**Kick-off: hybrid tailsitter monocopter drone**

Our flight-control research group needs a small drone for its own experiments on changing flight mode in the air. It has two wings, each with its own propeller. It takes off on its tail, cruises on its wings, then sets them in opposite senses so that the whole craft spins like a rotor and loiters. We will build ten a year, as crashes use them up.

**Flight**
- Each wing turns on its own, 90° either way from upright. A quarter turn takes 0.3 s at most, and free play at rest is at most 0.5°.
- Supply 11.1 V nominal, to suit our chargers. Propulsion rating 410 W.
- Static thrust at least 1.5 times the weight, without payload.
- Ten minutes of hover without payload; cruise at 15 m/s or less, as our field is small.
- A payload of 120 g will hang under the hub later. With it, our flight permit allows 900 g.
- Span up to 950 mm, for the transport case.

**Loads**
- Loiter spin 380 rpm.
- At each motor: 8 N of thrust, and 20 N outward in the spin.
- About each wing's turning axis: 0.8 N m, sustained.
- Each wing's attachment is proof-pulled outward at 200 N.

**Use**
- Dry weather and indoor halls.
- A motor must come off with hand tools, without cutting into the wing.
- On the bench the craft slips over our stand's 20 mm column.

**Cost and making**
Parts and materials should stay under €700 a craft. We have a university workshop with lathes, mills, a sheet-metal corner, a router, a laser cutter, several kinds of 3D printer, a composites room and an electronics bench. Outside firms supply castings, mouldings, gears, circuit boards, springs and model-aircraft parts.

## Design

**What the spin asks of a wing**

The spin sets the structure. At 380 rpm the craft turns at 39.8 rad/s. I allow 0.18 kg for a wing with its motor and propeller, centred about 0.23 m out: 0.18 × 39.8² × 0.23 = 66 N outward. The 200 N proof pull is three times that.

I estimate the turning moment on one wing in the spin at 0.25 N m: 0.37 from the propeller's gyroscopic effect, less 0.2 from the wing's urge to lie flat, and 0.08 from the cyclic stroke. With a propeller of the other hand all three would add up to 0.65 N m. The 0.8 N m in the brief covers either.

**Motors that turn with the wings**

Each wing must turn on its own, so each gets its own drive. What is open is where the motors go. On fixed arms of the hub they would need no leads through a turning joint, but their thrusts would stay parallel and couldn't drive the spin. So each motor sits on its wing and turns with it.

The left wing is the right one turned half a turn about the spin axis. In loiter both then meet the air alike, and one set of made pieces serves both sides. The price comes in cruise, where one wing flies with its step above and the other with its step below. The trim must take up the difference.

Both propellers turn anticlockwise, seen from the front. With opposite hands their torque would cancel in hover, but in the spin their gyroscopic moments would add up to about 0.7 N m about the span, and the airframe balances only roughly half. With one hand they cancel. This hand works against each wing's urge to lie flat when the craft spins anticlockwise, seen from above, so the controller allows only that sense. In hover the wings stand about 3.3° toward their loiter angles, to stop the craft turning: 0.075 N m of torque / (6.5 N × 0.201 m) = 0.057. In cruise the trim must take up this torque too.

**Wings without a mould**

Span is 840 mm and chord 176 mm, which gives 2 × 0.3575 × 0.176 = 0.126 m². At 0.88 kg with payload and a lift coefficient of 0.6, cruise is √(2 × 8.6 / (1.225 × 0.126 × 0.6)) = 13.6 m/s.

A moulded composite skin would be smoother, but twenty wings a year don't repay a mould at this cost. I rout each wing from two 8 mm layers of foam and skin it with packing tape. The second layer stops at half chord. That gives a stepped section, 16 mm thick where the spar and motor need depth, and 8 mm thinning to 1.2 mm behind. Pockets between the layers save mass.

An 8 × 7 mm carbon tube, 320 mm long, is glued between the layers. Where it leaves the pivot shaft, 8 N × 101 mm of thrust bends it to about 41 MPa.

**A geared drive beside a hollow pivot**

A mini servo of 2 N m stall torque runs continuously at about a quarter of that, 0.5 N m. Coupled straight to the wing it falls short of 0.8 N m, and it blocks the axis where the wing's leads should pass. So it sits below and drives through spur gears.

Two limits fix the ratio. Torque at 90% efficiency needs at least 0.8 / (0.5 × 0.9) = 1.78. The servo's 355° of travel, over 188° between the wing's stops, allows at most 1.89. A 36-tooth sector on a 20-tooth pinion gives 1.8, and 750 / 1.8 = 417°/s.

At module 1 the tooth force is 0.8 / 0.018 = 44 N, about 20 MPa in a 6 mm acetal tooth. A 2 A current limit holds the peak to 1.4 N m and 35 MPa. The sector is milled and then hobbed on its bore; the pinion is bought.

Software stops the wing at ±90°. Pins in the block meet the ends of a groove in the sector at ±94°.

**Carrying the wing**

The pivot shaft is 7075 aluminium, turned from 10 mm bar to 8 mm journals with a 5.5 mm bore. Two flanged 8 × 14 × 4 mm bearings sit 19.6 mm apart between centres. With 8 N at the motor, the outer one takes 8 × 167.8 / 19.6 = 68 N. Bending at the outer journal is 8 × 148 / 39 = 30 MPa.

Outward pull goes from a circlip through the sector's boss and the inner bearing into the block. A bridge 3 mm thick joins the two blocks, so that the pulls cancel. Beside the gear windows it has 25.5 mm² of section: 200 N gives 8 MPa if it carries everything. The blocks pass this pull on by the clamping of two M3 screws each.

**A printed hub**

Machined plates would be stiffer. Ten hubs a year of this shape, with trusses, gear cradles and a battery loop in one piece, are cheaper printed in PETG. The frame prints on its face, so that every strut lies along the layers. The blocks print with the bore upright, and one pass of a reamer lines up both bearing seats.

The servos are 29 mm deep and lie staggered in a tray, because each reaches past the middle of the hub. Polyester shims under the tray set the backlash, as printed heights vary more than a gear mesh allows.

**A motor that lifts off**

Each motor stands in a notch of the leading edge. Two ASA mounts straddle the wing, with closed eyes glued round the spar. A separate ASA plate carries the motor and is held by four screws from above. ASA bears the motor's heat better than PETG.

**Power and leads**

Two 205 W outrunners make up the 410 W and turn 7 × 4.5 inch propellers. Three 3 Ah cells in series give 11.1 V and 40 A, against 39 A with every drive at its peak. The protection board trips at 60 A after 0.2 s, so that it rides through a throttle surge.

The speed controllers lie in the wings, so no phase leads cross the pivots. Two 2.2 mm power leads and two 1 mm signal leads pass through each shaft in a PTFE liner, and twist a quarter turn each way. The power board is the only circuit made for this craft. It feeds both wings and makes 7.4 V at 5 A, against a 4.2 A peak.

**Assembly and service**

The stand sleeve is screwed on first. Then the tray goes in, with servos and pinions. Each pivot is pressed together on the bench and its spar is glued into the wing. The wings are lowered in with their blocks, and the mesh is shimmed while the tray's screws can still be reached. Then come the bridge with its boards, the battery and, last, the propellers. To reset the mesh later, the bridge must come off.

**Check against the brief**

- Take-off on the tail: not shown. The craft has no legs, and the upright wings' trailing edges lie almost in one line, so it would tip over at a touch. It needs legs, or a sum that shows it standing with its wings set apart.
- Wing travel: met, ±90° with stops at ±94°. Quarter turn: to be tested under air load; 90 / 417 = 0.22 s unloaded.
- Free play at rest: to be tested. The shimmed mesh gives 0.1 mm at 18 mm radius, or 0.3°, and the servo's own gears add to it.
- Supply and rating: met, 11.1 V and 410 W, of which these propellers take about 260 W.
- Thrust: to be tested. I expect 13 N, 1.75 times the weight.
- Hover: to be tested. 80% of 3 Ah at an estimated 11 A is 13 minutes.
- Cruise: to be tested, 13.6 m/s expected.
- Mass: to be tested. The budget is 660 g, but the pieces add up to about 760 g, in part through larger servos. With payload that is 880 g, only 20 g inside the permit, and the glue, the motor leads' plug connectors and any legs have yet to be added to the sum.
- Payload mount: met. Four M3 inserts in the frame's floor, 64 × 22 mm apart, take it beside the stand sleeve; without them it would have only the sleeve's two screws to share. They lie outboard of the cells, out of a long screw's way, and cost 0.6 g of those 20 g.
- Span: met, 840 mm.
- 0.8 N m at each wing: to be tested. The running drive gives 2 / 4 × 1.8 × 0.9 = 0.81 N m, with almost nothing to spare, and only if the servo bears a quarter of its stall torque for long. Its maker must confirm that, or a stronger servo is needed. From rest, at 88%, that is only 0.79 N m, but a start takes a moment, for which the current limit allows 1.4 N m. Holding the wing still takes at most 0.8 / 1.8 = 0.44 of the servo's 0.5 N m, as friction then helps. The printed forks carry it into the wings at about 20 MPa; how far PETG creeps under that is still to be worked out.
- Loads at the motor, the spin and the 200 N pull: to be tested. Slip of the blocks under their screws is what to watch; I must first work out the clamping force that remains once the PETG has relaxed.
- Dry use: met; bearings and drives are unsealed.
- Motor removal: missed in part. Four screws free the motor and no foam is cut, but its three leads must be unsoldered at the speed controller. They need plug connectors for 18 A there; whether these fit the cable way has to be tried.
- Stand: met, a 20.3 mm socket.
- Cost: not costed. Mould-free wings, a printed hub and bought drives serve it, but the parts list must be priced against the €700.

Three weak spots remain:
- The hover angle and the gyroscopic balance are sums, not yet flown. A tenth more speed on one propeller leaves 0.04 N m about the span. When both wings make a quarter turn together in 0.3 s, the two propellers twist the craft with 2 × 0.01 × 5.2 = 0.1 N m, which the motors must hold by unequal thrust. The first loiter must be on a tether.
- The hub flexes. I estimate that one wing's torque closes the other's mesh by 0.05 mm in the spin, but by 0.15 mm at the rated 0.8 N m, where the backlash allows 0.14 mm. There the mesh would bind, so before release the hub must be stiffened, or the backlash raised as far as the free play permits.
- A loaded mesh may open by up to 0.29 mm, and the wing may give 1.4° at rated torque.

The model below doesn't have the plug connectors in the motor leads yet. They come next; no release before this.

design.py (build123d, millimetres) builds the pieces and their assembly, and ends with product, the parts list, where each made piece names the folder of its shop programs. Its other words: bodies: what moves as one, the first standing still; joins: how the copies of a body hold; joints: a tree, each at 0 in the pose drawn; couples: gears, screws, belts and cables; cables: drawn only; order: each copy with the way it comes from, and how far; show: about six seconds of the product at work; stands: false if it is held, hung or bolted down; mounted: what a wall, door or bench holds; in_place: wound, tied or threaded where it sits; yearly: how many are made in a year; spec: the ratings, loads, sizes and flows of such a product; drives: what moves each axis; tools: tool points with their payload; balances: it walks, flies, swims or balances. Part 1 of 3:

FILE: design.py
"""Hybrid tailsitter and spinning-wing drone: two stepped foam wings, each with its own propeller, pivot on a printed hub."""
import math

from build123d import *


# Hub and wing pieces have their origin where the pivot line (X) meets the spin axis (Z).
# The right half is drawn; the left half is the same, turned half a turn about the spin axis.

WING_TILTS = (12, 0)                # right, left: nose toward the wing's stepped face
PROP_TURNS = (30, 55)
WING_RANGE, WING_STOP = 90, 94      # each way from upright: the controller's limit, and the stop behind it
LOITER = 68                         # the angle at which it spins

# Wing: a flat panel, with a second layer ahead of half chord
ROOT, TIP = 62.5, 420
CHORD, LEAD = 176, 38               # LEAD: leading edge ahead of the pivot line
TRAIL, STEP = LEAD - CHORD, LEAD - CHORD / 2
LAYER, NOSE, TRAIL_T = 8, 20, 1.2   # layer thickness, length of the elliptic nose, trailing edge
TAPE_T = 0.05
FACE = LAYER + 2 * TAPE_T           # over a lap of the tape
PIVOT_HEIGHT = 2 * TAPE_T - TRAIL   # the upright wing's trailing edge is at z = 0
STRIP_WIDTH, BINDING_W = 37, 20     # the strips that lap over their neighbours, and the binding of root and tip
FLAT_STRIPS, STEP_STRIP, SLOPE_STRIP = (-36, -104), -31, 26                 # their middles: heights, and distance behind the step
NOSE_TAPE_XS, NOSE_TAPE_W, NOSE_TAPE_END = (106, 257, 333), 38, -3          # the pieces that lap over the leading edge
SLOPE = math.degrees(math.atan2(LAYER - TRAIL_T, STEP - TRAIL))
SPAR_D, SPAR_BORE, SPAR_START, SPAR_L, SPAR_PLAY = 8, 7, 82, 320, 0.05      # carbon tube
MOTOR_X, MOTOR_Z = 201, 16
NOTCH_W, RECESS_W, RECESS_Z = 30, 22, 7.5
ESC_AT, ESC_TILT = (128, 0.5), 6
BAY_W, BAY_L, BAY_DEPTH = 16, 44, 3
LEAD_WAY = ((151, 4), (173, 17), (191, 19))
LEAD_WAY_W, LEAD_WAY_DEPTH = 10, 3.5                                        # its last stretch goes on into the panel
HOLLOW_RIB, HOLLOW_R, HOLLOW_DEPTH = 4, 5, 6.5                              # lightening pockets between the layers
HOLLOW_ROWS = (                     # first x, z, length, width, count
    (87, -35, 36, 24, 1), (138, -29.5, 57, 35, 2), (261, -26.5, 58, 41, 3), (261, 15, 58, 18, 3), (132, 19.5, 48, 11, 1))
PATCH_L, PATCH_W, PATCH_TAIL_L, PATCH_TAIL_W, PATCH_T = 43, 16, 18, 8, 0.15

# Root plates
PLATE_IN, PLATE_FLARE, PLATE_OUT = 55.5, 80, 102
PLATE_NECK, PLATE_END, PLATE_FACE = 22, 40, 11
PLATE_SCREWS = ((59, -7.6), (97, 13))
PLATE_SPARE = (97, -13)
PLATE_BOSS_D, PLATE_BOSS_HOLE = 6.6, 7
FORK_PLAY, TONGUE_PLAY = 0.1, 0.3                                           # a fork over the shaft's flats, shut by a tongue
PLATE_GROOVE_W, PLATE_GROOVE_DEPTH = 9, 1                                   # cable way

# Pivot block and bearings
BLOCK_X, BLOCK_W, BLOCK_D = 43, 22, 32
BLOCK_IN, BLOCK_OUT = BLOCK_X - BLOCK_W / 2, BLOCK_X + BLOCK_W / 2
BLOCK_TOP, SHELF_TOP, KEEL_Z, KEEL_W = 9, -6.5, -9, 11                      # the keel locates it in the shelf
BLOCK_SCREW_Y = 11.5
BLOCK_RIB_W, BLOCK_RECESS_W, BLOCK_RECESS_DEPTH = 5, 7, 2
BEARING_BORE, BEARING_D, BEARING_W, FLANGE_D, FLANGE_T = 8, 14, 4, 15.6, 0.8    # MF148ZZ
INNER_RING_D, OUTER_RING_BORE = 10, 12.2
BEARING_SEAT = 13.97
BEARING_IN, BEARING_OUT = BLOCK_IN - FLANGE_T, BLOCK_OUT + FLANGE_T

# Gears: a tooth of the acetal sector takes 44 N and 20 MPa at the rated torque, 78 N and 35 MPa at the peak
MODULE, PRESSURE_ANGLE, BACKLASH = 1, 20, 0.1                               # 0.3 deg at the wing; set by the shims under the servo tray
WHEEL_TEETH, PINION_TEETH = 36, 20
RATIO = WHEEL_TEETH / PINION_TEETH
CENTRES = MODULE * (WHEEL_TEETH + PINION_TEETH) / 2
FIRST_TOOTH = 180 / WHEEL_TEETH - 90                                        # a gap points straight down
GEAR_X, GEAR_W = 24.5, 6
SECTOR_TOP, SECTOR_BOSS_D, SECTOR_MOUTH = 8.5, 11, 8.2                      # the boss bears on the inner ring
LUG_W, LUG_L, LUG_BORE, LUG_RELIEF, GEAR_FIT = 3, 5.8, 5.8, 1.5, 0.05       # two lugs, tight in the shaft's slots

# End stops: two pins in each block run in a groove in the sector's face
STOP_R, STOP_ANGLE = 11.75, 115                                             # the pins' place, from straight down
STOP_PIN_D, STOP_PIN_L, STOP_PIN_DEPTH, STOP_PIN_HOLE = 3, 10, 6, 3.05
STOP_GROOVE_W, STOP_GROOVE_DEPTH = 4, 3
STOP_GROOVE_END = STOP_ANGLE - WING_STOP + math.degrees((STOP_GROOVE_W - STOP_PIN_D) / 2 / STOP_R)

# Pivot shaft, hollow for the speed controller's leads
SHAFT_IN, SHAFT_OUT, SHAFT_BORE = 22, 100, 5.5
JOURNAL_D, SLIP_D, RELIEF_D = 8.008, 7.98, 7.95                             # the outer bearing slips over the inner journal on to its k5 seat
SHANK_D, SHANK_FLATS, SHANK_PLAY = 10, 8, 0.2                               # the shank is the bar as drawn
WINDOW_FROM, WINDOW_TO, WINDOW_W = 64, 80, 5
SHAFT_CHAMFER = 0.3
LINER_D, LINER_BORE, LINER_FLARE = 5.6, 4.9, 1                              # PTFE, between the leads and the slotted bore
CLIP_T, CLIP_GROOVE_D, CLIP_GROOVE_W, CLIP_D = 0.8, 7.6, 0.9, 10            # DIN 471 for an 8 mm shaft
CLIP_X = GEAR_X - 0.1 - CLIP_GROOVE_W                                       # the groove leaves room for a block 0.2 too wide

# Mini servo, lying flat with its spline along X; its sizes are those of its class
SERVO_Y = 8.5                       # the two are staggered
SERVO_Z = -math.sqrt(CENTRES ** 2 - SERVO_Y ** 2)
SERVO_TOP = GEAR_X - 0.5
SERVO_L, SERVO_T, SERVO_H, SERVO_BOSS_H, SERVO_END = 35, 15, 29, 1.5, 7.5
SERVO_MID = SERVO_Y - SERVO_END + SERVO_L / 2
TAB_X, TAB_T, TAB_SPAN, TAB_PITCH, TAB_HOLE = SERVO_TOP - 9, 2, 48, 42, 3
TAB_YS = (SERVO_MID - TAB_PITCH / 2, SERVO_MID + TAB_PITCH / 2)
SPLINE_D, SPLINE_ROOT, SPLINE_TEETH, SPLINE_L = 5.9, 5.4, 25, 4             # standard 25-tooth servo spline
SPLINE_FIT, SPLINE_TAPPED = 0.02, 7
PINION_HUB, PINION_RECESS = SERVO_TOP + SPLINE_L - GEAR_X, 13

# Hub frame
FRAME_D, STRUT = 32, 2.5
SHELF_UNDER, CROSSBAR_Z, KNEE_Z = -10.5, -19.5, -35.5
BASE_TOP, BASE_UNDER = -36.5, -40.5
LEG_OUT = 38.5
LEG_IN = LEG_OUT - STRUT
FLOOR_TOP, FLOOR_UNDER, CELL_SEAT = -67.5, -72, 1.5                         # battery floor and its troughs
FLOOR_WINDOW_X, FLOOR_WINDOW = 24, 15                                       # lightening windows
PAYLOAD_HOLES = ((32, 11), (32, -11), (-32, 11), (-32, -11))                # for inserts from below, outboard of the cells
STRUT_FOOT = 34.5
GUSSET_IN, GUSSET_TOP = 23.5, -26                                           # ties the base to each truss, so that the gears keep their mesh
CRADLE_Y, CRADLE_OUT = 1.5, 31.5                                            # the pinion's room in the gusset
KEY_X, KEY_W, KEY_H = 9, 2, 1.2                                             # locates the servo tray
NUT_POCKET, NUT_PLAY, LEAD_IN = 1.4, 0.1, 0.4
AERIAL_AT, AERIAL_D, AERIAL_L = (42, -33), 6, 32
SLEEVE_AF, SLEEVE_L, COLUMN_BORE, COLUMN_DEPTH, SLEEVE_SCREW_X = 25, 31.5, 20.3, 25, 8.5
SLEEVE_WINDOW = 8                                                           # lightening hole

# Servo tray
SHIM_X, SHIM_W, SHIM_T = 17, 12, 0.3                                        # 0 to 0.6 as the mesh needs; 0.1 takes up 0.07 of backlash
TRAY_UNDER, TRAY_TOP = BASE_TOP + SHIM_T, SERVO_Z - SERVO_T / 2
TRAY_X, TRAY_Y, TRAY_WALL, TRAY_RIM = 31.5, 26, 1.6, -26
TRAY_CORE_X, TRAY_LEDGE, GUARD_Y, CASE_PLAY = 23, 3, 20.5, 0.2
POST_L, POST_W, POST_H, POST_PILOT = 9.5, 7, 12, 2.3
SEAT_W, SEAT_L, SEAT_TOP = 5.5, 18, SERVO_Z + SERVO_T / 2 + 0.5             # two seats hold the receiver off the servos
TRAY_SCREWS = ((14, -11), (20, -11), (-14, 11), (-20, 11))                  # a driver passes beside the receiver
TRAY_RIB_XS = (9, 13, 18)

# Bridge and block caps
BRIDGE_T, BRIDGE_D, BRIDGE_HOLE = 3, 43.5, 20
BRIDGE_TOP = BLOCK_TOP + BRIDGE_T
GEAR_WINDOW_IN, GEAR_WINDOW_D = 23.5, 35                                    # the sector rises through it
LEAD_SLOT_X, LEAD_SLOT_W, LEAD_SLOT_L = 18.2, 3.2, 9                        # keeps the throttle lead off the teeth, and passes its plug
LIP_H, LIP_T, LIP_SLOT_L, LIP_SLOT_W = 4.5, 2.4, 3, 1.2                     # lips before and behind each sector
CAP_H, CAP_WALL = 5.5, 2

# Boards
PCB_T = 1.6
POWER_W, POWER_R, POWER_PITCH, POWER_TOP = 36, 2, 30.5, -1.5                # 30.5 mm M3 stack pattern
POWER_TONGUE_W, POWER_TONGUE_END = 26, -32
POWER_TAIL_W, POWER_TAIL_END = 31, 29.5                                     # carries the wings' sockets
BATTERY_PADS = ((-3.5, -22), (-3.5, -28.5))                                 # plus, minus: each lead runs off beside the other's joint
TIE_X, TIE_W, TIE_T, TIE_SLOT_Y, TIE_SLOT_L, TIE_SLOT_W = -9.5, 2.5, 1, -19.3, 4.2, 1.4     # grips both leads
SOCKET_PLACES = ((7.5, 21.5), (-7.5, 21.5))                                 # right wing, left wing, under the board
XT30_W, XT30_T, XT30_PITCH, XT30_NOSE, XT30_PLUG_L = 10.2, 5.2, 5, 6, 10    # XT30PW socket and XT30U plug
XT30_BACK, XT30_FACE, XT30_LEG_Y, XT30_LEG_PITCH = 4, 8, 5, 11              # from the socket's pins
XT30_CUP_D, XT30_CUP_L, XT30_SHRINK_D, XT30_SHRINK_L = 2.8, 3, 3.5, 6
CAPACITOR_AT, CAPACITOR_PITCH, CAPACITOR_D, CAPACITOR_L = (3, -21.5), 2.5, 6.3, 11
CAPACITOR_DROOP, CAPACITOR_LEAD_D, CAPACITOR_HOLE = 25, 0.6, 0.8
SUPPLY_PADS = ((8.6, -21.6), (8.6, -19.1), (8.6, -16.6))                    # ground, 7.4 V, battery sense
STACK_HOLE, BATTERY_HOLE, SOCKET_HOLE, LEG_HOLE, SUPPLY_HOLE = 3.2, 2.4, 1.9, 1, 1
CARRIER_POST, CARRIER_BAR = 6, 4
FC_W, FC_PITCH, FC_SPACER_H, FC_SPACER_D = 27, 20, 6, 4.5                   # 20 mm M2 stack pattern
FC_Z = BRIDGE_TOP + FC_SPACER_H
PIN_PITCH, PIN_W, PIN_L, HEADER_H, HEADER_COLUMNS = 2.54, 0.64, 6, 2.5, 9
GROUND_ROW, SUPPLY_ROW, SIGNAL_ROW = -1, 0, 1                               # the header's rows, from the front
RECEIVER_COLUMN, SUPPLY_COLUMN, SERVO_COLUMNS, THROTTLE_COLUMNS = 0, 1.5, (3, 6), (7, 5)    # right, left; the supply takes two columns
PLUG_COLUMNS = (RECEIVER_COLUMN, *SERVO_COLUMNS, *THROTTLE_COLUMNS)
PLUG_H, PLUG_KEY, PLUG_PLAY = 14, 0.6, 0.1
SHROUD_T, SHROUD_H, SHROUD_LIP = 0.8, 5, 1.2
PLUG_Z = FC_Z + PCB_T + HEADER_H
ESC_L, ESC_W, ESC_T = 30, 14, 3.4
RECEIVER_W, RECEIVER_L, RECEIVER_H, RECEIVER_HUMP, AERIAL_PITCH, PAD_T = 22, 44, 7, 3, 14, 1
RECEIVER_Z = SEAT_TOP + PAD_T

# Battery
CELL_D, CELL_L, CELL_PITCH, WRAP_T, STRIP_T, STRIP_W = 18.6, 65, 18.9, 0.3, 0.3, 8      # three 18650 cells at their largest (IEC)
PACK_Z = FLOOR_TOP - CELL_SEAT + CELL_D / 2 + WRAP_T
BUTTON_D, BUTTON_H, SEPARATOR_H, END_PLATE_T = 6.6, 1.2, 12, 1              # rings, separators and end plates insulate the cells
PACK_END = CELL_L / 2 + STRIP_T + END_PLATE_T + WRAP_T
PROTECTOR_W, PROTECTOR_L = 41, 60                                           # the protection board, on a pad on the pack
PROTECTOR_Z = CELL_D / 2 + WRAP_T + PAD_T
PROTECTOR_PADS = ((-10, -25), (14, 12))                                     # plus; minus
TAB_W, TAG_W, TAB_H, TAB_FOLD = 7, 2.5, PROTECTOR_Z + PCB_T, 6
BAND_W, BAND_T = 17, 0.3
BALANCE_L, BALANCE_D, BALANCE_H, BALANCE_PITCH = 12.4, 7, 6.1, 2.5          # JST-XH, 4 ways, side entry
XT_W, XT_T, XT_L, XT_PITCH, XT_CUP_D, XT_CUP_L = 15.6, 8.1, 16, 7.2, 4.2, 4     # XT60
SHRINK_D, SHRINK_L = 5, 9

# Motor mounts, and the plate that lifts off them with the motor
MOUNT_W, MOUNT_D, MOUNT_H, MOUNT_PLAY = 40, 30, 18, 0.1
MOUNT_LEG_W, MOUNT_LEG_T, MOUNT_LEG_R = 9, 2, 3.5
MOUNT_RIB_T, MOUNT_RIB_H, MOUNT_EDGE_T = 4.5, 10.5, 1.25
EYE_D, EYE_BORE = 12.8, 8.1                                                 # a closed eye round the spar
EYE_POCKET = EYE_D / 2 + MOUNT_PLAY
DECK_T, DECK_PILOT_T, DECK_HOLE = 3.6, 4.5, 7                               # the plate's thick middle drops between the mounts
DECK_FLOOR, DECK_BORE = 2.7, 6                                              # an M3 x 6 ends 1.3 short of the winding
DECK_SCREW, DECK_SCREW_Z, DECK_SCREW_BORE = (13.25, 11.3), -1.8, 4.6        # beside the wing, where a driver reaches
DECK_PILOT, DECK_PILOT_DEPTH = 1.8, 8.3
MOTOR_SCREWS = [(r * math.cos(math.radians(a)), r * math.sin(math.radians(a)))
                for r, a in ((9.5, 45), (8, 135), (9.5, 225), (8, 315))]    # 16 and 19 mm M3 motor pattern

# 2212 outrunner; heights are from the underside of its base
CAN_D, CAN_BORE, CAN_Z, CAN_H = 27.7, 25.7, 4.6, 14
MOTOR_BASE_H, MOTOR_H, MOTOR_TUBE_D = 4.2, 25, 9
STATOR_D, STATOR_Z, STATOR_H, STATOR_TEETH, TOOTH_W = 22, 6.2, 12, 12, 1.6
MAGNETS, MAGNET_BORE = 14, 22.5
MOTOR_SHAFT_D, MOTOR_SHAFT_L, MOTOR_SHAFT_Z = 3.175, 41, -2
MOTOR_BEARING_D, MOTOR_BEARING_W, MOTOR_BEARING_ZS = 7, 3, (0, 16.5)

# Propeller, 7 x 4.5 inch, on a collet adapter
ADAPTER_Z, ADAPTER_D, STUD_D, STUD_TOP = 26, 12, 5, 49
PROP_Z, PROP_HUB_D, PROP_HUB_H, PROP_NUT_H, PROP_NUT_THREAD = 33, 13, 7.5, 16, 10
BLADE = (                           # radius, chord, blade angle, thickness, height of mid chord
    (5, 7.5, 40, 3.4, 3.8), (13, 10.5, 36, 2.6, 3.7), (24, 16.5, 30, 2, 3.6), (38, 21, 25, 1.7, 4),
    (55, 20, 18.5, 1.4, 5.2), (72, 15.5, 14, 1.1, 7), (84, 10, 12, 0.8, 8.6), (89, 3.5, 11.5, 0.5, 9.4))

# Silicone wire, over the insulation: 14, 18, 18, 22 and 26 AWG
MAIN_WIRE, ESC_WIRE, PHASE_WIRE, SUPPLY_WIRE, SIGNAL_WIRE = 3.2, 2.2, 2.2, 1.4, 1

# Fasteners: nuts have a nylon ring; screws that go into metal take thread locker
M2_CLEAR, M3_CLEAR = 2.4, 3.4
PAN_HEADS = {2: (4, 1.6), 2.2: (4.2, 1.8), 2.9: (5.5, 2.4), 3: (5.6, 2.4)}  # thread: head diameter, height
CAP_HEAD_D, CAP_HEAD_H, CAP_KEY = 5.5, 3, 2.5
NUTS = {2: (4, 1.6), 3: (5.5, 2.4)}                                         # thread: across flats, height
NYLON_RINGS = {2: (3.8, 0.6), 3: (5.2, 1.6)}                                # thread: diameter, height
INSERTS = {2: (3, 3), 3: (4, 4)}                                            # thread: diameter, length
WASHER_D, WASHER_BORE, WASHER_T = 7, 3.2, 0.5
CSK_D, CSK_H, CSK_SUNK = 6.72, 1.86, 1.2                                    # the heads are sunk, away from the cells

UP = (Align.CENTER, Align.CENTER, Align.MIN)
DOWN = (Align.CENTER, Align.CENTER, Align.MAX)


def polar(radius, angle):
    return radius * math.cos(math.radians(angle)), radius * math.sin(math.radians(angle))


def both_ways(*points):
    """The points, and the same turned half a turn."""
    return [*points, *((-x, -y) for x, y in points)]


def square_pattern(pitch):
    return [(sx * pitch / 2, sy * pitch / 2) for sx in (-1, 1) for sy in (-1, 1)]


def outline(*points):
    """A flat face through the points, whichever way round they run."""
    area = sum(a[0] * b[1] - b[0] * a[1] for a, b in zip(points, points[1:] + points[:1]))
    return Face(Wire.make_polygon(points if area > 0 else points[::-1]))


def turned(*points):
    """A solid of revolution about Z from (radius, z) points."""
    return Solid.revolve(Plane.XZ * outline(*points), 360, Axis.Z)


def cuboid(xs, ys, zs):
    (x0, x1), (y0, y1), (z0, z1) = sorted(xs), sorted(ys), sorted(zs)
    return Solid.make_box(x1 - x0, y1 - y0, z1 - z0, Plane((x0, y0, z0)))


def across(y):
    """The sketch plane (x, z) at that y; it extrudes toward -y."""
    return Plane.XZ.offset(-y)


# ---------------------------------------------------------------- wing

def wing_section(grow=0.0):
    """The stepped section as (y, z), grown by a thickness of tape."""
    top, nose_z = LAYER + grow, LEAD - NOSE
    with BuildSketch() as section:
        with Locations((0, nose_z)):
            Ellipse(top, NOSE + grow)
        add(outline((-top, nose_z), (-top, STEP - grow), (-grow, STEP - grow), (LAYER - TRAIL_T - grow, TRAIL - grow),
                    (top, TRAIL - grow), (top, nose_z)))
    return section.sketch


def wing_blank(grow=0.0, start=ROOT, end=TIP):
    return Solid.extrude((Plane.YZ.offset(start) * wing_section(grow)).face(), (end - start, 0, 0))


def notch():
    """The motor's notch. Behind the mount's legs two slots run down just past the spar's axis."""
    slot = (NOTCH_W - RECESS_W) / 2
    with BuildSketch() as shape:
        with Locations((MOTOR_X, RECESS_Z)):
            Rectangle(NOTCH_W, LEAD, align=(Align.CENTER, Align.MIN))
        with Locations(*[(MOTOR_X + side * (NOTCH_W - slot) / 2, RECESS_Z) for side in (-1, 1)]):
            SlotCenterToCenter(2 * RECESS_Z, slot, rotation=90)
    return Solid.extrude((across(2 * LAYER) * shape.sketch).face(), (0, -4 * LAYER, 0))


def eye_pockets():
    """Inside the wing both slots run on, round the mounts' eyes."""
    slot = (NOTCH_W - RECESS_W) / 2
    with BuildSketch() as pockets:
        with Locations(*[(MOTOR_X + side * (NOTCH_W - slot) / 2, 0) for side in (-1, 1)]):
            SlotCenterToCenter(2 * EYE_POCKET, slot, rotation=90)
    return pockets.sketch


def groove(diameter, end):
    """A round-ended groove along the pivot line, open at the root."""
    with BuildPart() as cutter:
        with BuildSketch():
            with Locations(((ROOT - diameter + end) / 2, 0)):
                SlotCenterToCenter(end - ROOT + diameter, diameter)
            split(bisect_by=Plane.XZ)
        revolve(axis=Axis.X)
    return cutter.part.rotate(Axis.X, 180)


def slot_path(points, width):
    """What a round cutter of that width sweeps along the points."""
    with BuildSketch() as path:
        for a, b in zip(points, points[1:]):
            SlotCenterPoint(((a[0] + b[0]) / 2, (a[1] + b[1]) / 2), b, width)
    return path.sketch


def bay_ends():
    dx, dz = polar(BAY_L / 2, ESC_TILT)
    return (ESC_AT[0] - dx, ESC_AT[1] - dz), (ESC_AT[0] + dx, ESC_AT[1] + dz)


def hollows():
    """The pockets of both layers, as one sketch."""
    with BuildSketch() as pockets:
        for first, z, length, width, count in HOLLOW_ROWS:
            with Locations(*[(first + k * (length + HOLLOW_RIB), z) for k in range(count)]):
                RectangleRounded(length, width, HOLLOW_R)
    return pockets.sketch


ROOT_SLOT = ((ROOT - SHANK_D, 0), (SHAFT_OUT, 0))


def make_wing_panel():
    with BuildPart() as panel:
        add(wing_blank())
        add(cuboid((ROOT, TIP), (0, -2 * LAYER), (TRAIL, LEAD + 1)), mode=Mode.SUBTRACT)
        add(notch(), mode=Mode.SUBTRACT)
        add(groove(SPAR_D, SPAR_START + SPAR_L), mode=Mode.SUBTRACT)
        add(groove(SHANK_D, SHAFT_OUT), mode=Mode.SUBTRACT)
        extrude(across(0) * hollows(), amount=HOLLOW_DEPTH, dir=(0, 1, 0), mode=Mode.SUBTRACT)
        extrude(across(0) * eye_pockets(), amount=EYE_POCKET, dir=(0, 1, 0), mode=Mode.SUBTRACT)
        extrude(across(LEAD_WAY_DEPTH) * slot_path(LEAD_WAY[1:], LEAD_WAY_W), amount=LAYER, dir=(0, -1, 0), mode=Mode.SUBTRACT)
        with Locations(across(0) * Pos(PLATE_SCREWS[1])):
            Hole(PLATE_BOSS_HOLE / 2)
    return panel.part


def make_step_layer():
    with BuildPart() as layer:
        add(wing_blank())
        add(cuboid((ROOT, TIP), (0, 2 * LAYER), (TRAIL - 1, LEAD + 1)), mode=Mode.SUBTRACT)
        add(notch(), mode=Mode.SUBTRACT)
        add(groove(SPAR_D, SPAR_START + SPAR_L).rotate(Axis.X, 180), mode=Mode.SUBTRACT)
        extrude(across(0) * hollows(), amount=HOLLOW_DEPTH, dir=(0, -1, 0), mode=Mode.SUBTRACT)
        extrude(across(0) * eye_pockets(), amount=EYE_POCKET, dir=(0, -1, 0), mode=Mode.SUBTRACT)
        for points, width, depth in ((ROOT_SLOT, SHANK_D, LAYER), (bay_ends(), BAY_W, BAY_DEPTH),
                                     (LEAD_WAY[:2], LEAD_WAY_W, BAY_DEPTH), (LEAD_WAY[1:], LEAD_WAY_W, LAYER)):
            extrude(across(depth - LAYER) * slot_path(points, width), amount=LAYER + 1, dir=(0, -1, 0), mode=Mode.SUBTRACT)
        with Locations(across(0) * Pos(PLATE_SCREWS[1])):
            Hole(PLATE_BOSS_HOLE / 2)
    return layer.part


def tape_layer(layer, xs):
    """The first or second layer of tape on the wing between two stations, opened at the notch and the cable ways."""
    inside, outside = (layer - 1) * TAPE_T, layer * TAPE_T
    with BuildPart() as tape:
        add(wing_blank(outside, max(xs[0], ROOT - outside), min(xs[1], TIP + outside)))
        add(wing_blank(inside, ROOT - inside, TIP + inside), mode=Mode.SUBTRACT)
        add(notch(), mode=Mode.SUBTRACT)
        for points, width in ((ROOT_SLOT, SHANK_D), (bay_ends(), BAY_W), (LEAD_WAY[:2], LEAD_WAY_W)):
            extrude(across(SHANK_D / 2) * slot_path(points, width), amount=2 * LAYER, dir=(0, -1, 0), mode=Mode.SUBTRACT)
        with Locations(across(0) * Pos(PLATE_SCREWS[1])):
            Hole(PLATE_BOSS_HOLE / 2)
    return tape.part


def make_tape_skin():
    return tape_layer(1, (ROOT - 1, TIP + 1))       # the strips that lie on the foam are drawn as one


def make_root_binding():
    return tape_layer(2, (ROOT - 1, ROOT + BINDING_W))


def make_tip_binding():
    return tape_layer(2, (TIP - BINDING_W, TIP + 1))


def nose_tape(start):
    with BuildPart() as tape:
        add(tape_layer(2, (start, start + NOSE_TAPE_W)))
        add(cuboid((ROOT, TIP), (-2 * LAYER, 2 * LAYER), (TRAIL - 1, NOSE_TAPE_END)), mode=Mode.SUBTRACT)
    return tape.part


def make_inner_nose_tape():
    return nose_tape(NOSE_TAPE_XS[0])


def make_nose_tape():
    return nose_tape(NOSE_TAPE_XS[1])


def make_tape_strip():
    with BuildPart() as strip:
        Box(TIP - ROOT - 2 * BINDING_W, TAPE_T, STRIP_WIDTH)
    return strip.part


def make_tape_patch():
    step, slope = STEP - 2 * TAPE_T, (LAYER - TRAIL_T) / (STEP - TRAIL)
    low, end = -2 * TAPE_T, slope * PATCH_TAIL_W - 2 * TAPE_T
    with BuildPart() as patch:
        add(cuboid((ROOT, ROOT + PATCH_L), (-FACE, -FACE - PATCH_T), (step - PATCH_T, step + PATCH_W)))
        with BuildSketch(Plane.YZ.offset(ROOT)):
            add(outline((-FACE, step), (low, step), (end, step - PATCH_TAIL_W), (end - PATCH_T, step - PATCH_TAIL_W),
                        (low - PATCH_T, step - PATCH_T), (-FACE, step - PATCH_T)))
        extrude(amount=PATCH_TAIL_L)
    return patch.part


def make_spar():
    with BuildPart() as spar:
        with BuildSketch(Plane.YZ):
            Circle((SPAR_D - SPAR_PLAY) / 2)
            Circle(SPAR_BORE / 2, mode=Mode.SUBTRACT)
        extrude(amount=SPAR_L)
    return spar.part


def shaft_profile():
    """The outside of the pivot shaft as (x, diameter), from its inner end."""
    c = SHAFT_CHAMFER
    seat_in, seat_out = BEARING_IN + BEARING_W, BEARING_OUT - BEARING_W
    return [(SHAFT_IN, RELIEF_D - 2 * c), (SHAFT_IN + c, RELIEF_D), (BEARING_IN - c, RELIEF_D), (BEARING_IN, SLIP_D),
            (seat_in, SLIP_D), (seat_in + 1, RELIEF_D), (seat_out - 1, RELIEF_D), (seat_out, JOURNAL_D),
            (BEARING_OUT, JOURNAL_D), (BEARING_OUT, SHANK_D), (SHAFT_OUT - c, SHANK_D), (SHAFT_OUT, SHANK_D - 2 * c)]


def make_pivot_shaft():
    c = SHAFT_CHAMFER
    bore = [(SHAFT_OUT, SPAR_D + 2 * c), (SHAFT_OUT - c, SPAR_D), (SPAR_START, SPAR_D), (SPAR_START, SHAFT_BORE),
            (SHAFT_IN + c, SHAFT_BORE), (SHAFT_IN, SHAFT_BORE + 2 * c)]
    with BuildPart() as shaft:
        with BuildSketch():
            add(outline(*[(x, d / 2) for x, d in shaft_profile() + bore]))
            with Locations((CLIP_X, CLIP_GROOVE_D / 2)):
                Rectangle(CLIP_GROOVE_W, 1, align=(Align.MIN, Align.MIN), mode=Mode.SUBTRACT)
        revolve(axis=Axis.X)
        for side in (-1, 1):
            add(cuboid((PLATE_IN, ROOT), (-SHANK_D, SHANK_D), (side * SHANK_FLATS / 2, side * SHANK_D)), mode=Mode.SUBTRACT)
        with BuildSketch():
            SlotCenterPoint((SHAFT_IN, 0), (GEAR_X + GEAR_W, 0), LUG_W)
        extrude(amount=SHANK_D, both=True, mode=Mode.SUBTRACT)
        with BuildSketch(across(0)):
            with Locations(((WINDOW_FROM + WINDOW_TO) / 2, 0)):
                SlotOverall(WINDOW_TO - WINDOW_FROM, WINDOW_W)
        extrude(amount=SHANK_D, mode=Mode.SUBTRACT)
    return shaft.part


def make_shaft_liner():
    outside, bore, mouth = LINER_D / 2, LINER_BORE / 2, SHAFT_IN + SHAFT_CHAMFER
    wall = outside - bore
    with BuildPart() as liner:
        with BuildSketch():
            add(outline((WINDOW_FROM, bore), (WINDOW_FROM, outside), (mouth, outside), (mouth - LINER_FLARE, outside + LINER_FLARE),
                        (mouth - LINER_FLARE - wall, outside + LINER_FLARE - wall / 2), (mouth - wall / 2, bore)))
        revolve(axis=Axis.X)
    return liner.part


def root_plate(side):
    """One half of the cuff on the wing's root; side is -1 on the stepped face. The other half has a fork, which is keyed on
    the shaft's flats and needs no force from the screw; the screw draws the first half flat on to the fork's ends."""
    half = [(PLATE_IN, PLATE_NECK / 2), (PLATE_FLARE, PLATE_NECK / 2), (PLATE_OUT, PLATE_END / 2)]
    jaw, seat, gap = (PLATE_IN + 0.1, ROOT - 0.1), (SHANK_D + SHANK_PLAY) / 2, (SHANK_FLATS + FORK_PLAY) / 2
    with BuildPart() as plate:
        with BuildSketch(across(side * FACE)) as shape:
            add(outline(*half, *[(x, -z) for x, z in half[::-1]]))
            fillet(shape.vertices().filter_by(lambda v: abs(v.X - PLATE_FLARE) < 0.01), 20)
            fillet(shape.vertices().group_by(Axis.X)[-1], 0.8)
        extrude(amount=PLATE_FACE - FACE, dir=(0, side, 0))
        with Locations(across(0) * Pos(PLATE_SCREWS[1]) * Rot(90 + 90 * side, 0, 0)):     # the two bosses meet inside the foam
            add(turned((0, 0), (PLATE_BOSS_D / 2 - LEAD_IN, 0), (PLATE_BOSS_D / 2, LEAD_IN), (PLATE_BOSS_D / 2, FACE), (0, FACE)))
        if side > 0:
            with BuildSketch(Plane.YZ.offset(jaw[0])):
                Circle(seat)
                Rectangle(2 * seat, 2 * gap, mode=Mode.INTERSECT)
                add(outline((0, gap), (LEAD_IN - FACE, gap), (-FACE, gap + LEAD_IN), (-FACE, -gap - LEAD_IN), (LEAD_IN - FACE, -gap), (0, -gap)))
            slot = extrude(amount=jaw[1] - jaw[0], mode=Mode.PRIVATE)
            add(cuboid(jaw, (-FACE, FACE), (-PLATE_NECK / 2, PLATE_NECK / 2)))
            add(slot, mode=Mode.SUBTRACT)
        else:
            add(cuboid(jaw, (-FACE, -seat), (TONGUE_PLAY / 2 - gap, gap - TONGUE_PLAY / 2)))
            add(cuboid((WINDOW_FROM, PLATE_OUT), (-FACE, -FACE - PLATE_GROOVE_DEPTH), (-PLATE_GROOVE_W / 2, PLATE_GROOVE_W / 2)),
                mode=Mode.SUBTRACT)
        with Locations(*[across(0) * Pos(at) for at in (*PLATE_SCREWS, PLATE_SPARE)]):
            Hole(M3_CLEAR / 2 - 0.1)
    return plate.part


def make_step_root_plate():
    return root_plate(-1)


def make_flat_root_plate():
    return root_plate(1)


def make_motor_mount():
    """One of a pair; origin on the motor's seat. It has a leg on each face of the wing, and between them a cheek whose eye the spar runs through."""
    leg_in, near, far = MOUNT_W / 2 - MOUNT_LEG_W, RECESS_W / 2 + MOUNT_PLAY, NOTCH_W / 2 - MOUNT_PLAY
    with BuildPart() as mount:
        with BuildSketch(across(-FACE)) as leg:
            with Locations((leg_in, -DECK_T)):
                Rectangle(MOUNT_LEG_W, MOUNT_H - DECK_T, align=(Align.MIN, Align.MAX))
            fillet(leg.vertices().group_by(Axis.Y)[0], MOUNT_LEG_R)
        extrude(amount=MOUNT_LEG_T)
        for x, thickness, knee in ((leg_in, MOUNT_RIB_T, MOUNT_RIB_H), (MOUNT_W / 2 - MOUNT_EDGE_T, MOUNT_EDGE_T, DECK_PILOT_T)):
            with BuildSketch(Plane.YZ.offset(x)):
                add(outline((-FACE, -DECK_T), (-MOUNT_D / 2, -DECK_T), (-MOUNT_D / 2, -knee),
                            (-FACE - MOUNT_LEG_T, MOUNT_LEG_R - MOUNT_H), (-FACE, MOUNT_LEG_R - MOUNT_H)))
            extrude(amount=thickness)
        with Locations((DECK_SCREW[0], -DECK_SCREW[1], -DECK_T)):
            Hole(DECK_PILOT / 2, DECK_PILOT_DEPTH)
        mirror(about=Plane.XZ)
        with BuildSketch(Plane.YZ.offset(near)):                            # the cheek
            with Locations((0, -MOTOR_Z)):
                Rectangle(2 * FACE, MOTOR_Z - DECK_T, align=(Align.CENTER, Align.MIN))
                Circle(EYE_D / 2)
        extrude(amount=far - near)
        with Locations(Plane.YZ.offset(near) * Pos(0, -MOTOR_Z)):           # the eye, with a lead-in for the spar at each end
            bore, length = EYE_BORE / 2, far - near
            add(turned((0, 0), (bore + LEAD_IN, 0), (bore, LEAD_IN), (bore, length - LEAD_IN), (bore + LEAD_IN, length), (0, length)), mode=Mode.SUBTRACT)
    return mount.part


def make_motor_plate():
    """Origin on the motor's seat."""
    with BuildPart() as plate:
        with BuildSketch() as shape:
            Rectangle(MOUNT_W, MOUNT_D)
            fillet(shape.vertices(), 1)
            with Locations(*both_ways((MOUNT_W / 2, 0))):
                Rectangle(MOUNT_W - NOTCH_W + 2 * MOUNT_PLAY, 2 * (FACE + MOUNT_PLAY), mode=Mode.SUBTRACT)
        extrude(amount=-DECK_T)
        Box(MOUNT_W - 2 * (MOUNT_LEG_W + MOUNT_PLAY), MOUNT_D, DECK_PILOT_T, align=DOWN)
        chamfer(plate.edges().filter_by(Axis.Y).group_by(Axis.Z)[0], LEAD_IN)
        Hole(DECK_HOLE / 2)
        with Locations(*[Pos(x, y, -DECK_PILOT_T) * Rot(180, 0, 0) for x, y in MOTOR_SCREWS]):
            CounterBoreHole(M3_CLEAR / 2, DECK_BORE / 2, DECK_PILOT_T - DECK_FLOOR)
        with GridLocations(2 * DECK_SCREW[0], 2 * DECK_SCREW[1], 2, 2):
            CounterBoreHole(M2_CLEAR / 2, DECK_SCREW_BORE / 2, -DECK_SCREW_Z)
    return plate.part


# ---------------------------------------------------------------- gears

def toothed(teeth, first):
    """The face of an involute gear, with a tooth at the angle first."""
    pitch = MODULE * teeth / 2
    base, tip, root = pitch * math.cos(math.radians(PRESSURE_ANGLE)), pitch + MODULE, pitch - 1.25 * MODULE
    involute = lambda r: math.sqrt((r / base) ** 2 - 1) - math.acos(base / r)
    half = lambda r: math.degrees((math.pi * MODULE - BACKLASH) / (4 * pitch) + involute(pitch) - involute(r))
    low = max(base + 0.01, root + 0.3 * MODULE)
    radii, foot = [low + (tip - low) * (k / 4) ** 1.5 for k in range(5)], half(low) + math.degrees(0.12 * MODULE / root)
    edges = []
    for a in [first + k * 360 / teeth for k in range(teeth)]:
        rise, fall = [polar(r, a - half(r)) for r in radii], [polar(r, a + half(r)) for r in radii[::-1]]
        edges += [Edge.make_line(polar(root, a - foot), rise[0]), Edge.make_spline(rise), Edge.make_three_point_arc(rise[-1], polar(tip, a), fall[0]),
                  Edge.make_spline(fall), Edge.make_line(fall[-1], polar(root, a + foot)),
                  Edge.make_line(polar(root, a + foot), polar(root, a + 360 / teeth - foot))]
    return Face(Wire(edges))


def spline_points(fit=0.0):
    return [polar(((SPLINE_ROOT if k % 2 else SPLINE_D) - fit) / 2, k * 180 / SPLINE_TEETH) for k in range(2 * SPLINE_TEETH)]


def lug_flank():
    """Where the cutter's centre runs along a lug: its offset, and how far out it goes to clear the corner."""
    half, bore = (LUG_W + GEAR_FIT) / 2, (RELIEF_D - GEAR_FIT) / 2
    return half + LUG_RELIEF / 2, math.sqrt(bore ** 2 - half ** 2)


def make_sector_gear():
    boss_top, (flank, corner) = BEARING_IN - GEAR_X, lug_flank()
    with BuildPart() as gear:
        with BuildSketch():
            add(toothed(WHEEL_TEETH, FIRST_TOOTH))
            with Locations((0, SECTOR_TOP)):
                Rectangle(2 * CENTRES, CENTRES, align=(Align.CENTER, Align.MIN), mode=Mode.SUBTRACT)
        extrude(amount=GEAR_W)
        Cylinder(SECTOR_BOSS_D / 2, boss_top, align=UP)
        with BuildSketch():
            Circle((RELIEF_D - GEAR_FIT) / 2)
            Rectangle(LUG_W + GEAR_FIT, 2 * RELIEF_D, mode=Mode.SUBTRACT)
            Circle(LUG_BORE / 2)
            with GridLocations(2 * flank, 1, 2, 1):
                SlotCenterToCenter(2 * corner, LUG_RELIEF, rotation=90)
        extrude(amount=LUG_L + 0.1, mode=Mode.SUBTRACT)
        with Locations((0, 0, LUG_L)):                                      # mouth and lead-in
            add(turned((0, -LEAD_IN), (LUG_BORE / 2, -LEAD_IN), (LUG_BORE / 2 + LEAD_IN, 0), (SECTOR_MOUTH / 2, 0), (SECTOR_MOUTH / 2, GEAR_W), (0, GEAR_W)),
                mode=Mode.SUBTRACT)
        with BuildSketch(Plane.XY.offset(GEAR_W)):                          # the stop pins meet the ends of this groove
            SlotArc(Edge.make_three_point_arc(*[polar(STOP_R, a - 90) for a in (STOP_GROOVE_END, 180, -STOP_GROOVE_END)]), STOP_GROOVE_W)
        extrude(amount=STOP_GROOVE_DEPTH, dir=(0, 0, -1), mode=Mode.SUBTRACT)
    return gear.part


def make_pinion():
    with BuildPart() as pinion:
        extrude(toothed(PINION_TEETH, 0), amount=GEAR_W)
        extrude(outline(*spline_points(SPLINE_FIT)), amount=PINION_HUB, mode=Mode.SUBTRACT)
        Cone(SPLINE_D / 2 + LEAD_IN, 0, SPLINE_D / 2 + LEAD_IN, align=UP, mode=Mode.SUBTRACT)
        with Locations((0, 0, PINION_HUB)):
            Cylinder(PINION_RECESS / 2, GEAR_W, align=UP, mode=Mode.SUBTRACT)
    return pinion.part


# ---------------------------------------------------------------- hub

def keel(play=0.0):
    """Section of the pivot block's keel as (y, z)."""
    flank = KEEL_W / 2 + SHELF_TOP - KEEL_Z + play
    return outline((-flank, SHELF_TOP), (-KEEL_W / 2, KEEL_Z - play), (KEEL_W / 2, KEEL_Z - play), (flank, SHELF_TOP))


def stop_pins():
    """Their places as (y, z)."""
    return [polar(STOP_R, side * STOP_ANGLE - 90) for side in (-1, 1)]


def make_pivot_block():
    """Origin on the pivot line, in the middle of the block."""
    with BuildPart() as block:
        with BuildSketch(Plane.YZ):
            with Locations((0, SHELF_TOP)):
                Rectangle(BLOCK_D, BLOCK_TOP - SHELF_TOP, align=(Align.CENTER, Align.MIN))
            add(keel())
        extrude(amount=BLOCK_W / 2, both=True)
        ends, lead_in = BLOCK_W / 2, 0.3
        with BuildSketch():
            seat = BEARING_SEAT / 2
            add(outline((-ends, 0), (ends, 0), (ends, seat + lead_in), (ends - lead_in, seat), (lead_in - ends, seat), (-ends, seat + lead_in)))
        revolve(axis=Axis.X, mode=Mode.SUBTRACT)
        near, far, face, deep = BLOCK_RIB_W / 2, BLOCK_RIB_W / 2 + BLOCK_RECESS_W, BLOCK_D / 2, BLOCK_RECESS_DEPTH
        with BuildSketch(Plane.XY.offset(SHELF_TOP)):
            add(outline((near, face), (near + deep, face - deep), (far - deep, face - deep), (far, face)))
            mirror(about=Plane.YZ)
            mirror(about=Plane.XZ)
        extrude(amount=-SHELF_TOP, mode=Mode.SUBTRACT)
        with Locations((0, BLOCK_SCREW_Y), (0, -BLOCK_SCREW_Y)):
            Hole(M3_CLEAR / 2)
        with BuildSketch(Plane.YZ.offset(-ends)):
            with Locations(*stop_pins()):
                Circle(STOP_PIN_HOLE / 2)
        extrude(amount=STOP_PIN_DEPTH, mode=Mode.SUBTRACT)
    return block.part


def make_hub_frame():
    """Two trusses on a base, over the loop that carries the battery."""
    knee = (LEG_OUT, KNEE_Z)
    inner = lambda z: BLOCK_IN + STRUT + (STRUT_FOOT - BLOCK_IN) * (z - SHELF_TOP) / (BASE_TOP - SHELF_TOP)
    lean = (BLOCK_OUT - knee[0]) / (SHELF_UNDER - knee[1])
    outer = lambda z: knee[0] + lean * (z - knee[1]) - STRUT * math.hypot(1, lean)
    over, under, apex = CROSSBAR_Z + STRUT / 2, CROSSBAR_Z - STRUT / 2, CROSSBAR_Z - 11
    screws = [(x, y) for x in (-BLOCK_X, BLOCK_X) for y in (-BLOCK_SCREW_Y, BLOCK_SCREW_Y)]
    with BuildPart() as frame:
        with BuildSketch(across(0)):
            add(outline((0, BASE_TOP), (STRUT_FOOT, BASE_TOP), (BLOCK_IN, SHELF_TOP), (BLOCK_OUT, SHELF_TOP), (BLOCK_OUT, SHELF_UNDER),
                        knee, (LEG_OUT, FLOOR_UNDER), (0, FLOOR_UNDER), (0, FLOOR_TOP), (LEG_IN, FLOOR_TOP), (LEG_IN, BASE_UNDER), (0, BASE_UNDER)))
            add(outline((inner(SHELF_UNDER), SHELF_UNDER), (outer(SHELF_UNDER), SHELF_UNDER), (outer(over), over), (inner(over), over)),
                mode=Mode.SUBTRACT)
            add(outline((inner(under), under), (outer(under), under), (outer(apex), apex), (inner(apex), apex)), mode=Mode.SUBTRACT)
            add(outline((GUSSET_IN, BASE_TOP), (STRUT_FOOT, BASE_TOP), (inner(GUSSET_TOP) - STRUT, GUSSET_TOP)))
            with Locations((KEY_X, BASE_TOP)):
                Rectangle(KEY_W, KEY_H, align=(Align.CENTER, Align.MIN))
            with Locations((AERIAL_AT[0] - AERIAL_D / 2, AERIAL_AT[1])):    # saddle for the aerial
                Rectangle(AERIAL_D / 2, AERIAL_D - 1.5)
            with Locations(AERIAL_AT):
                Circle(AERIAL_D / 2, mode=Mode.SUBTRACT)
            with Locations((0, PACK_Z), (CELL_PITCH, PACK_Z)):
                Circle(CELL_D / 2 + WRAP_T, mode=Mode.SUBTRACT)
            mirror(about=Plane.YZ)
        extrude(amount=FRAME_D / 2, both=True)
        with BuildSketch(Plane.YZ):
            add(keel(0.2))
        extrude(amount=BLOCK_OUT, both=True, mode=Mode.SUBTRACT)
        with Locations(*[(x, y, SHELF_TOP) for x, y in screws]):
            Hole(INSERTS[3][0] / 2, SHELF_TOP - SHELF_UNDER)
        rise = GUSSET_TOP - BASE_TOP
        for side in (1, -1):                                                # the cradle's flank leans 45 deg, and prints without support
            with BuildSketch(Plane.YZ.offset(side * GUSSET_IN)):
                add(outline((side * CRADLE_Y, BASE_TOP), (side * FRAME_D, BASE_TOP), (side * FRAME_D, GUSSET_TOP), (side * (CRADLE_Y - rise), GUSSET_TOP)))
            extrude(amount=side * (CRADLE_OUT - GUSSET_IN), mode=Mode.SUBTRACT)
        for x, y in both_ways((GEAR_X + GEAR_W / 2, SERVO_Y)):              # dishes under the pinions
            with Locations((x, y, SERVO_Z)):
                Cylinder(MODULE * (PINION_TEETH / 2 + 1) + 0.6, GEAR_W + 1.5, rotation=(0, 90, 0), mode=Mode.SUBTRACT)
        with BuildSketch(Plane.XY.offset(BASE_UNDER)):                      # way for the sleeve's screws
            Rectangle(16, 16, rotation=45)
            with Locations(*both_ways((SLEEVE_SCREW_X, 0))):
                Circle(CSK_D / 2 + 0.4)
        extrude(amount=BASE_TOP + KEY_H - BASE_UNDER, mode=Mode.SUBTRACT)
        with Locations(*[(x, y, BASE_TOP) for x, y in TRAY_SCREWS]):
            Hole(INSERTS[2][0] / 2, BASE_TOP - BASE_UNDER)
        with Locations(*[(x, y, FLOOR_TOP) for x, y in PAYLOAD_HOLES]):
            Hole(INSERTS[3][0] / 2, FLOOR_TOP - FLOOR_UNDER)
        with BuildSketch(Plane.XY.offset(FLOOR_UNDER)):
            with Locations(*both_ways((FLOOR_WINDOW_X, 0))):
                Rectangle(FLOOR_WINDOW, FLOOR_WINDOW, rotation=45)
        extrude(amount=FLOOR_TOP - FLOOR_UNDER, mode=Mode.SUBTRACT)
        with BuildSketch(Plane.YZ):                                         # lightening windows in the legs
            with Locations((0, (BASE_UNDER + FLOOR_TOP) / 2)):
                Rectangle(16, 16, rotation=45)
        extrude(amount=LEG_OUT, both=True, mode=Mode.SUBTRACT)
        with Locations(*[(x, y, FLOOR_TOP - CSK_SUNK) for x, y in both_ways((SLEEVE_SCREW_X, 0))]):
            add(turned((0, CSK_SUNK), (CSK_D / 2, CSK_SUNK), (CSK_D / 2, 0), (M3_CLEAR / 2, (M3_CLEAR - CSK_D) / 2), (M3_CLEAR / 2, -5), (0, -5)),
                mode=Mode.SUBTRACT)
    return frame.part


def make_servo_tray():
    """Each servo rests on ledges between two posts, with both broad faces in the open air."""
    near, far = SERVO_Y - SERVO_END - CASE_PLAY, SERVO_Y - SERVO_END + SERVO_L + CASE_PLAY
    post_xs = (TAB_X - POST_L, TAB_X)
    foot, back = post_xs[0], post_xs[0] + TRAY_WALL                         # the fence behind a servo's foot
    guard = (GUARD_Y, GUARD_Y + TRAY_WALL)
    with BuildPart() as tray:
        for turn in (1, -1):
            lump = lambda xs, ys, top, mode=Mode.ADD: add(cuboid([turn * x for x in xs], [turn * y for y in ys], (TRAY_UNDER, top)), mode=mode)
            lump((0, TRAY_CORE_X), (-TRAY_Y, far), TRAY_TOP)
            lump((0, -back), (0, far), TRAY_TOP)
            lump(post_xs, (near - POST_W, near), TRAY_TOP + POST_H)
            lump(post_xs, (far, far + POST_W), TRAY_TOP + POST_H)
            lump((foot, foot + SEAT_W), (-SEAT_L, near), SEAT_TOP)
            lump((-foot, -back), (0, far), TRAY_RIM)
            lump((-back, foot), (far, far + TRAY_WALL), TRAY_RIM)
            lump((TRAY_CORE_X, TRAY_X), guard, TRAY_RIM)                    # guards behind and before the pinion
            lump((TRAY_CORE_X, TRAY_CORE_X + TRAY_WALL), (GUARD_Y, far), TRAY_RIM)
            lump((back, TRAY_X), [-y for y in guard], TRAY_RIM)
            for x in TRAY_RIB_XS:
                lump((x, x + TRAY_WALL), (-guard[1], -TRAY_Y), TRAY_RIM)
        for turn in (1, -1):
            lump((TRAY_LEDGE - foot, TRAY_CORE_X - TRAY_LEDGE), (near + TRAY_LEDGE, far - TRAY_LEDGE), TRAY_TOP, Mode.SUBTRACT)
            with Locations(*[Plane.YZ.offset(turn * TAB_X) * Pos(turn * y, SERVO_Z) for y in TAB_YS]):
                Hole(POST_PILOT / 2, POST_L - 1.2)
            with Locations((turn * KEY_X, 0, TRAY_UNDER)):
                Box(KEY_W + 0.4, FRAME_D + 0.2, KEY_H, align=UP, mode=Mode.SUBTRACT)
        with Locations(*TRAY_SCREWS):
            Hole(M2_CLEAR / 2, -2 * TRAY_UNDER)
    return tray.part


def make_tray_shim():
    """Forked, so that it slides in under the loosened screws."""
    with BuildPart() as shim:
        with BuildSketch():
            with Locations((SHIM_X, 0)):
                RectangleRounded(SHIM_W, FRAME_D, 0.8)
            for x, y in TRAY_SCREWS[:2]:
                SlotCenterPoint((x, -FRAME_D / 2), (x, y), M2_CLEAR, mode=Mode.SUBTRACT)
        extrude(amount=SHIM_T)
    return shim.part

def make_bridge():
    """Ties the two pivot blocks together and carries the boards. Origin under its middle."""
    quarter = [(0, 0), (BLOCK_OUT, 0), (BLOCK_OUT, BLOCK_D / 2), (BLOCK_X, BLOCK_D / 2), (BLOCK_IN + 3, BRIDGE_D / 2), (0, BRIDGE_D / 2)]
    with BuildPart() as bridge:
        with BuildSketch():
            add(outline(*quarter))
            with Locations((GEAR_WINDOW_IN, 0)):
                Rectangle(BLOCK_IN - GEAR_WINDOW_IN, GEAR_WINDOW_D / 2, align=(Align.MIN, Align.MIN), mode=Mode.SUBTRACT)
            mirror(about=Plane.YZ)
            mirror(about=Plane.XZ)
            Circle(BRIDGE_HOLE / 2, mode=Mode.SUBTRACT)                     # lightening hole
            with Locations(*both_ways((LEAD_SLOT_X, 0))):
                RectangleRounded(LEAD_SLOT_W, LEAD_SLOT_L, 1, mode=Mode.SUBTRACT)
        extrude(amount=BRIDGE_T)
        lip_x, lip_w = GEAR_X + GEAR_W / 2, 2 * (GEAR_X - GEAR_WINDOW_IN) + GEAR_W
        with GridLocations(2 * lip_x, BRIDGE_D - LIP_T, 2, 2):
            Box(lip_w, LIP_T, LIP_H, align=DOWN)
        with BuildSketch(across(0)):
            with Locations((-lip_x, -LIP_H / 2), (lip_x, -LIP_H / 2)):
                SlotOverall(LIP_SLOT_L, LIP_SLOT_W)
        extrude(amount=BRIDGE_D, both=True, mode=Mode.SUBTRACT)
        with Locations(*square_pattern(POWER_PITCH), *both_ways((BLOCK_X, BLOCK_SCREW_Y), (BLOCK_X, -BLOCK_SCREW_Y))):
            Hole(M3_CLEAR / 2)
        with Locations(*square_pattern(FC_PITCH)):
            Hole(M2_CLEAR / 2)
        with BuildSketch():
            with Locations(*square_pattern(FC_PITCH)):
                RegularPolygon((NUTS[2][0] + NUT_PLAY) / 2, 6, major_radius=False)
        extrude(amount=NUT_POCKET, mode=Mode.SUBTRACT)
    return bridge.part


def make_block_cap():
    with BuildPart() as cap:
        Box(BLOCK_W, BLOCK_D, CAP_H, align=UP)
        chamfer(cap.edges().group_by(Axis.Z)[-1], 0.4)
        with BuildSketch():                                                 # hollow underneath
            Rectangle(BLOCK_W - 2 * CAP_WALL, BLOCK_D - 2 * CAP_WALL)
            Rectangle(7, BLOCK_D, mode=Mode.SUBTRACT)
        extrude(amount=CAP_H - CAP_WALL, mode=Mode.SUBTRACT)
        with Locations((0, BLOCK_SCREW_Y), (0, -BLOCK_SCREW_Y)):
            Hole(M3_CLEAR / 2)
    return cap.part


def make_board_carrier():
    """One of the two yokes that hang the power board under the bridge."""
    with BuildPart() as carrier:
        with BuildSketch(across(0)):
            Rectangle(POWER_PITCH + CARRIER_POST, BLOCK_TOP - POWER_TOP, align=(Align.CENTER, Align.MIN))
            with Locations((0, CARRIER_BAR)):
                Rectangle(POWER_PITCH - CARRIER_POST, BLOCK_TOP - POWER_TOP, align=(Align.CENTER, Align.MIN), mode=Mode.SUBTRACT)
            Rectangle(POWER_PITCH - 1.5 * CARRIER_POST, 1.2, align=(Align.CENTER, Align.MIN), mode=Mode.SUBTRACT)
        extrude(amount=CARRIER_POST / 2, both=True)
        with Locations(*both_ways((POWER_PITCH / 2, 0))):
            Hole(M3_CLEAR / 2)
    return carrier.part


def make_stand_sleeve():
    """Origin in its top face; the socket takes a 20 mm tripod column."""
    with BuildPart() as sleeve:
        with BuildSketch():
            RegularPolygon(SLEEVE_AF / 2, 8, major_radius=False, rotation=22.5)
        extrude(amount=-SLEEVE_L)
        mouth, bore = -SLEEVE_L, COLUMN_BORE / 2
        add(turned((0, mouth), (bore + 0.6, mouth), (bore, mouth + 0.6), (bore, mouth + COLUMN_DEPTH), (0, mouth + COLUMN_DEPTH)), mode=Mode.SUBTRACT)
        Hole(SLEEVE_WINDOW / 2)
        with Locations(*both_ways((SLEEVE_SCREW_X, 0))):
            CounterBoreHole(M3_CLEAR / 2, INSERTS[3][0] / 2, INSERTS[3][1])
    return sleeve.part


def power_board_points():
    half = [(POWER_TAIL_W / 2, POWER_TAIL_END), (POWER_W / 2, POWER_W / 2), (POWER_W / 2, -POWER_W / 2),
            (POWER_TONGUE_W / 2, -POWER_W / 2), (POWER_TONGUE_W / 2, POWER_TONGUE_END)]
    return half + [(-x, y) for x, y in half[::-1]]


def capacitor_pads():
    return [(CAPACITOR_AT[0] + side * CAPACITOR_PITCH / 2, CAPACITOR_AT[1]) for side in (-1, 1)]


def socket_holes(pitch, ahead=0):
    return [(x + side * pitch / 2, y + ahead) for x, y in SOCKET_PLACES for side in (-1, 1)]


def make_power_board():
    with BuildPart() as board:
        with BuildSketch() as shape:
            add(outline(*power_board_points()))
            fillet(shape.vertices(), POWER_R)
            with Locations((TIE_X, TIE_SLOT_Y)):
                SlotOverall(TIE_SLOT_L, TIE_SLOT_W, mode=Mode.SUBTRACT)
        extrude(amount=PCB_T)
        for pads, hole in ((square_pattern(POWER_PITCH), STACK_HOLE), (capacitor_pads(), CAPACITOR_HOLE), (BATTERY_PADS, BATTERY_HOLE),
                           (socket_holes(XT30_PITCH), SOCKET_HOLE), (socket_holes(XT30_LEG_PITCH, XT30_LEG_Y), LEG_HOLE), (SUPPLY_PADS, SUPPLY_HOLE)):
            with Locations(*pads):
                Hole(hole / 2)
    return board.part


# ---------------------------------------------------------------- bought: drives

def make_bearing_inner_ring():
    with BuildPart() as ring:
        Cylinder(INNER_RING_D / 2, BEARING_W, align=UP)
        Hole(BEARING_BORE / 2)
        chamfer(ring.edges().filter_by(GeomType.CIRCLE).group_by(SortBy.RADIUS)[0], 0.2)
    return ring.part


def make_bearing_outer_ring():
    """With its flange at z = 0. The shields are drawn as one with it, and the balls left out."""
    shield, bore, outside = INNER_RING_D / 2 + 0.05, OUTER_RING_BORE / 2, BEARING_D / 2
    with BuildPart() as ring:
        add(turned((bore, 0), (FLANGE_D / 2, 0), (FLANGE_D / 2, FLANGE_T), (outside, FLANGE_T), (outside, BEARING_W), (bore, BEARING_W),
                   (bore, BEARING_W - 0.3), (shield, BEARING_W - 0.3), (shield, 0.3), (bore, 0.3)))
    return ring.part


def make_circlip():
    with BuildPart() as clip:
        with BuildSketch():
            Circle(CLIP_D / 2)
            with Locations((-1.5, 5.2), (1.5, 5.2)):
                Circle(1.3)
                Circle(0.5, mode=Mode.SUBTRACT)
            Circle(CLIP_GROOVE_D / 2, mode=Mode.SUBTRACT)
            Rectangle(0.8, CLIP_D, align=(Align.CENTER, Align.MIN), mode=Mode.SUBTRACT)
        extrude(amount=CLIP_T)
    return clip.part


def make_servo_case():
    """Origin where the spline leaves the case; its length lies along x."""
    mid, tab_z = SERVO_MID - SERVO_Y, TAB_X - SERVO_TOP
    with BuildPart() as case:
        with Locations((mid, 0, -SERVO_H)):
            Box(SERVO_L, SERVO_T, SERVO_H - SERVO_BOSS_H, align=UP)
        fillet(case.edges().filter_by(Axis.Z), 1)
        Cylinder(SERVO_END - 0.2, SERVO_BOSS_H, align=DOWN)
        with BuildSketch(Plane.XY.offset(tab_z)):
            with Locations((mid, 0)):
                RectangleRounded(TAB_SPAN, SERVO_T, 1)
            with Locations(*[(y - SERVO_Y, 0) for y in TAB_YS]):
                Circle(TAB_HOLE / 2, mode=Mode.SUBTRACT)
        extrude(amount=TAB_T)
        Cylinder(SPLINE_D / 2 + 0.05, 6, align=DOWN, mode=Mode.SUBTRACT)
    return case.part


def make_servo_output():
    with BuildPart() as output:
        extrude(outline(*spline_points()), amount=SPLINE_L)
        Cylinder(SPLINE_D / 2, 6, align=DOWN)
        with Locations((0, 0, SPLINE_L)):
            Hole(1.5, SPLINE_TAPPED)
    return output.part


def make_motor_base():
    top, seat = MOTOR_BEARING_ZS[1] + MOTOR_BEARING_W, MOTOR_BEARING_D / 2
    with BuildPart() as base:
        add(turned((seat, 0), (CAN_D / 2 - 2, 0), (CAN_D / 2, 2.6), (CAN_D / 2, MOTOR_BASE_H), (MOTOR_TUBE_D / 2, MOTOR_BASE_H),
                   (MOTOR_TUBE_D / 2, top), (seat, top), (seat, MOTOR_BEARING_ZS[1]), (seat - 0.8, MOTOR_BEARING_ZS[1]),
                   (seat - 0.8, MOTOR_BEARING_W), (seat, MOTOR_BEARING_W)))
        with Locations(*MOTOR_SCREWS):
            Hole(1.5)
        with PolarLocations(CAN_D / 2 - 1.5, 4):                            # cooling slots; the leads leave by one
            with Locations((0, 0, 0.8)):
                Box(7, 7, 2.4, align=UP, mode=Mode.SUBTRACT)
    return base.part
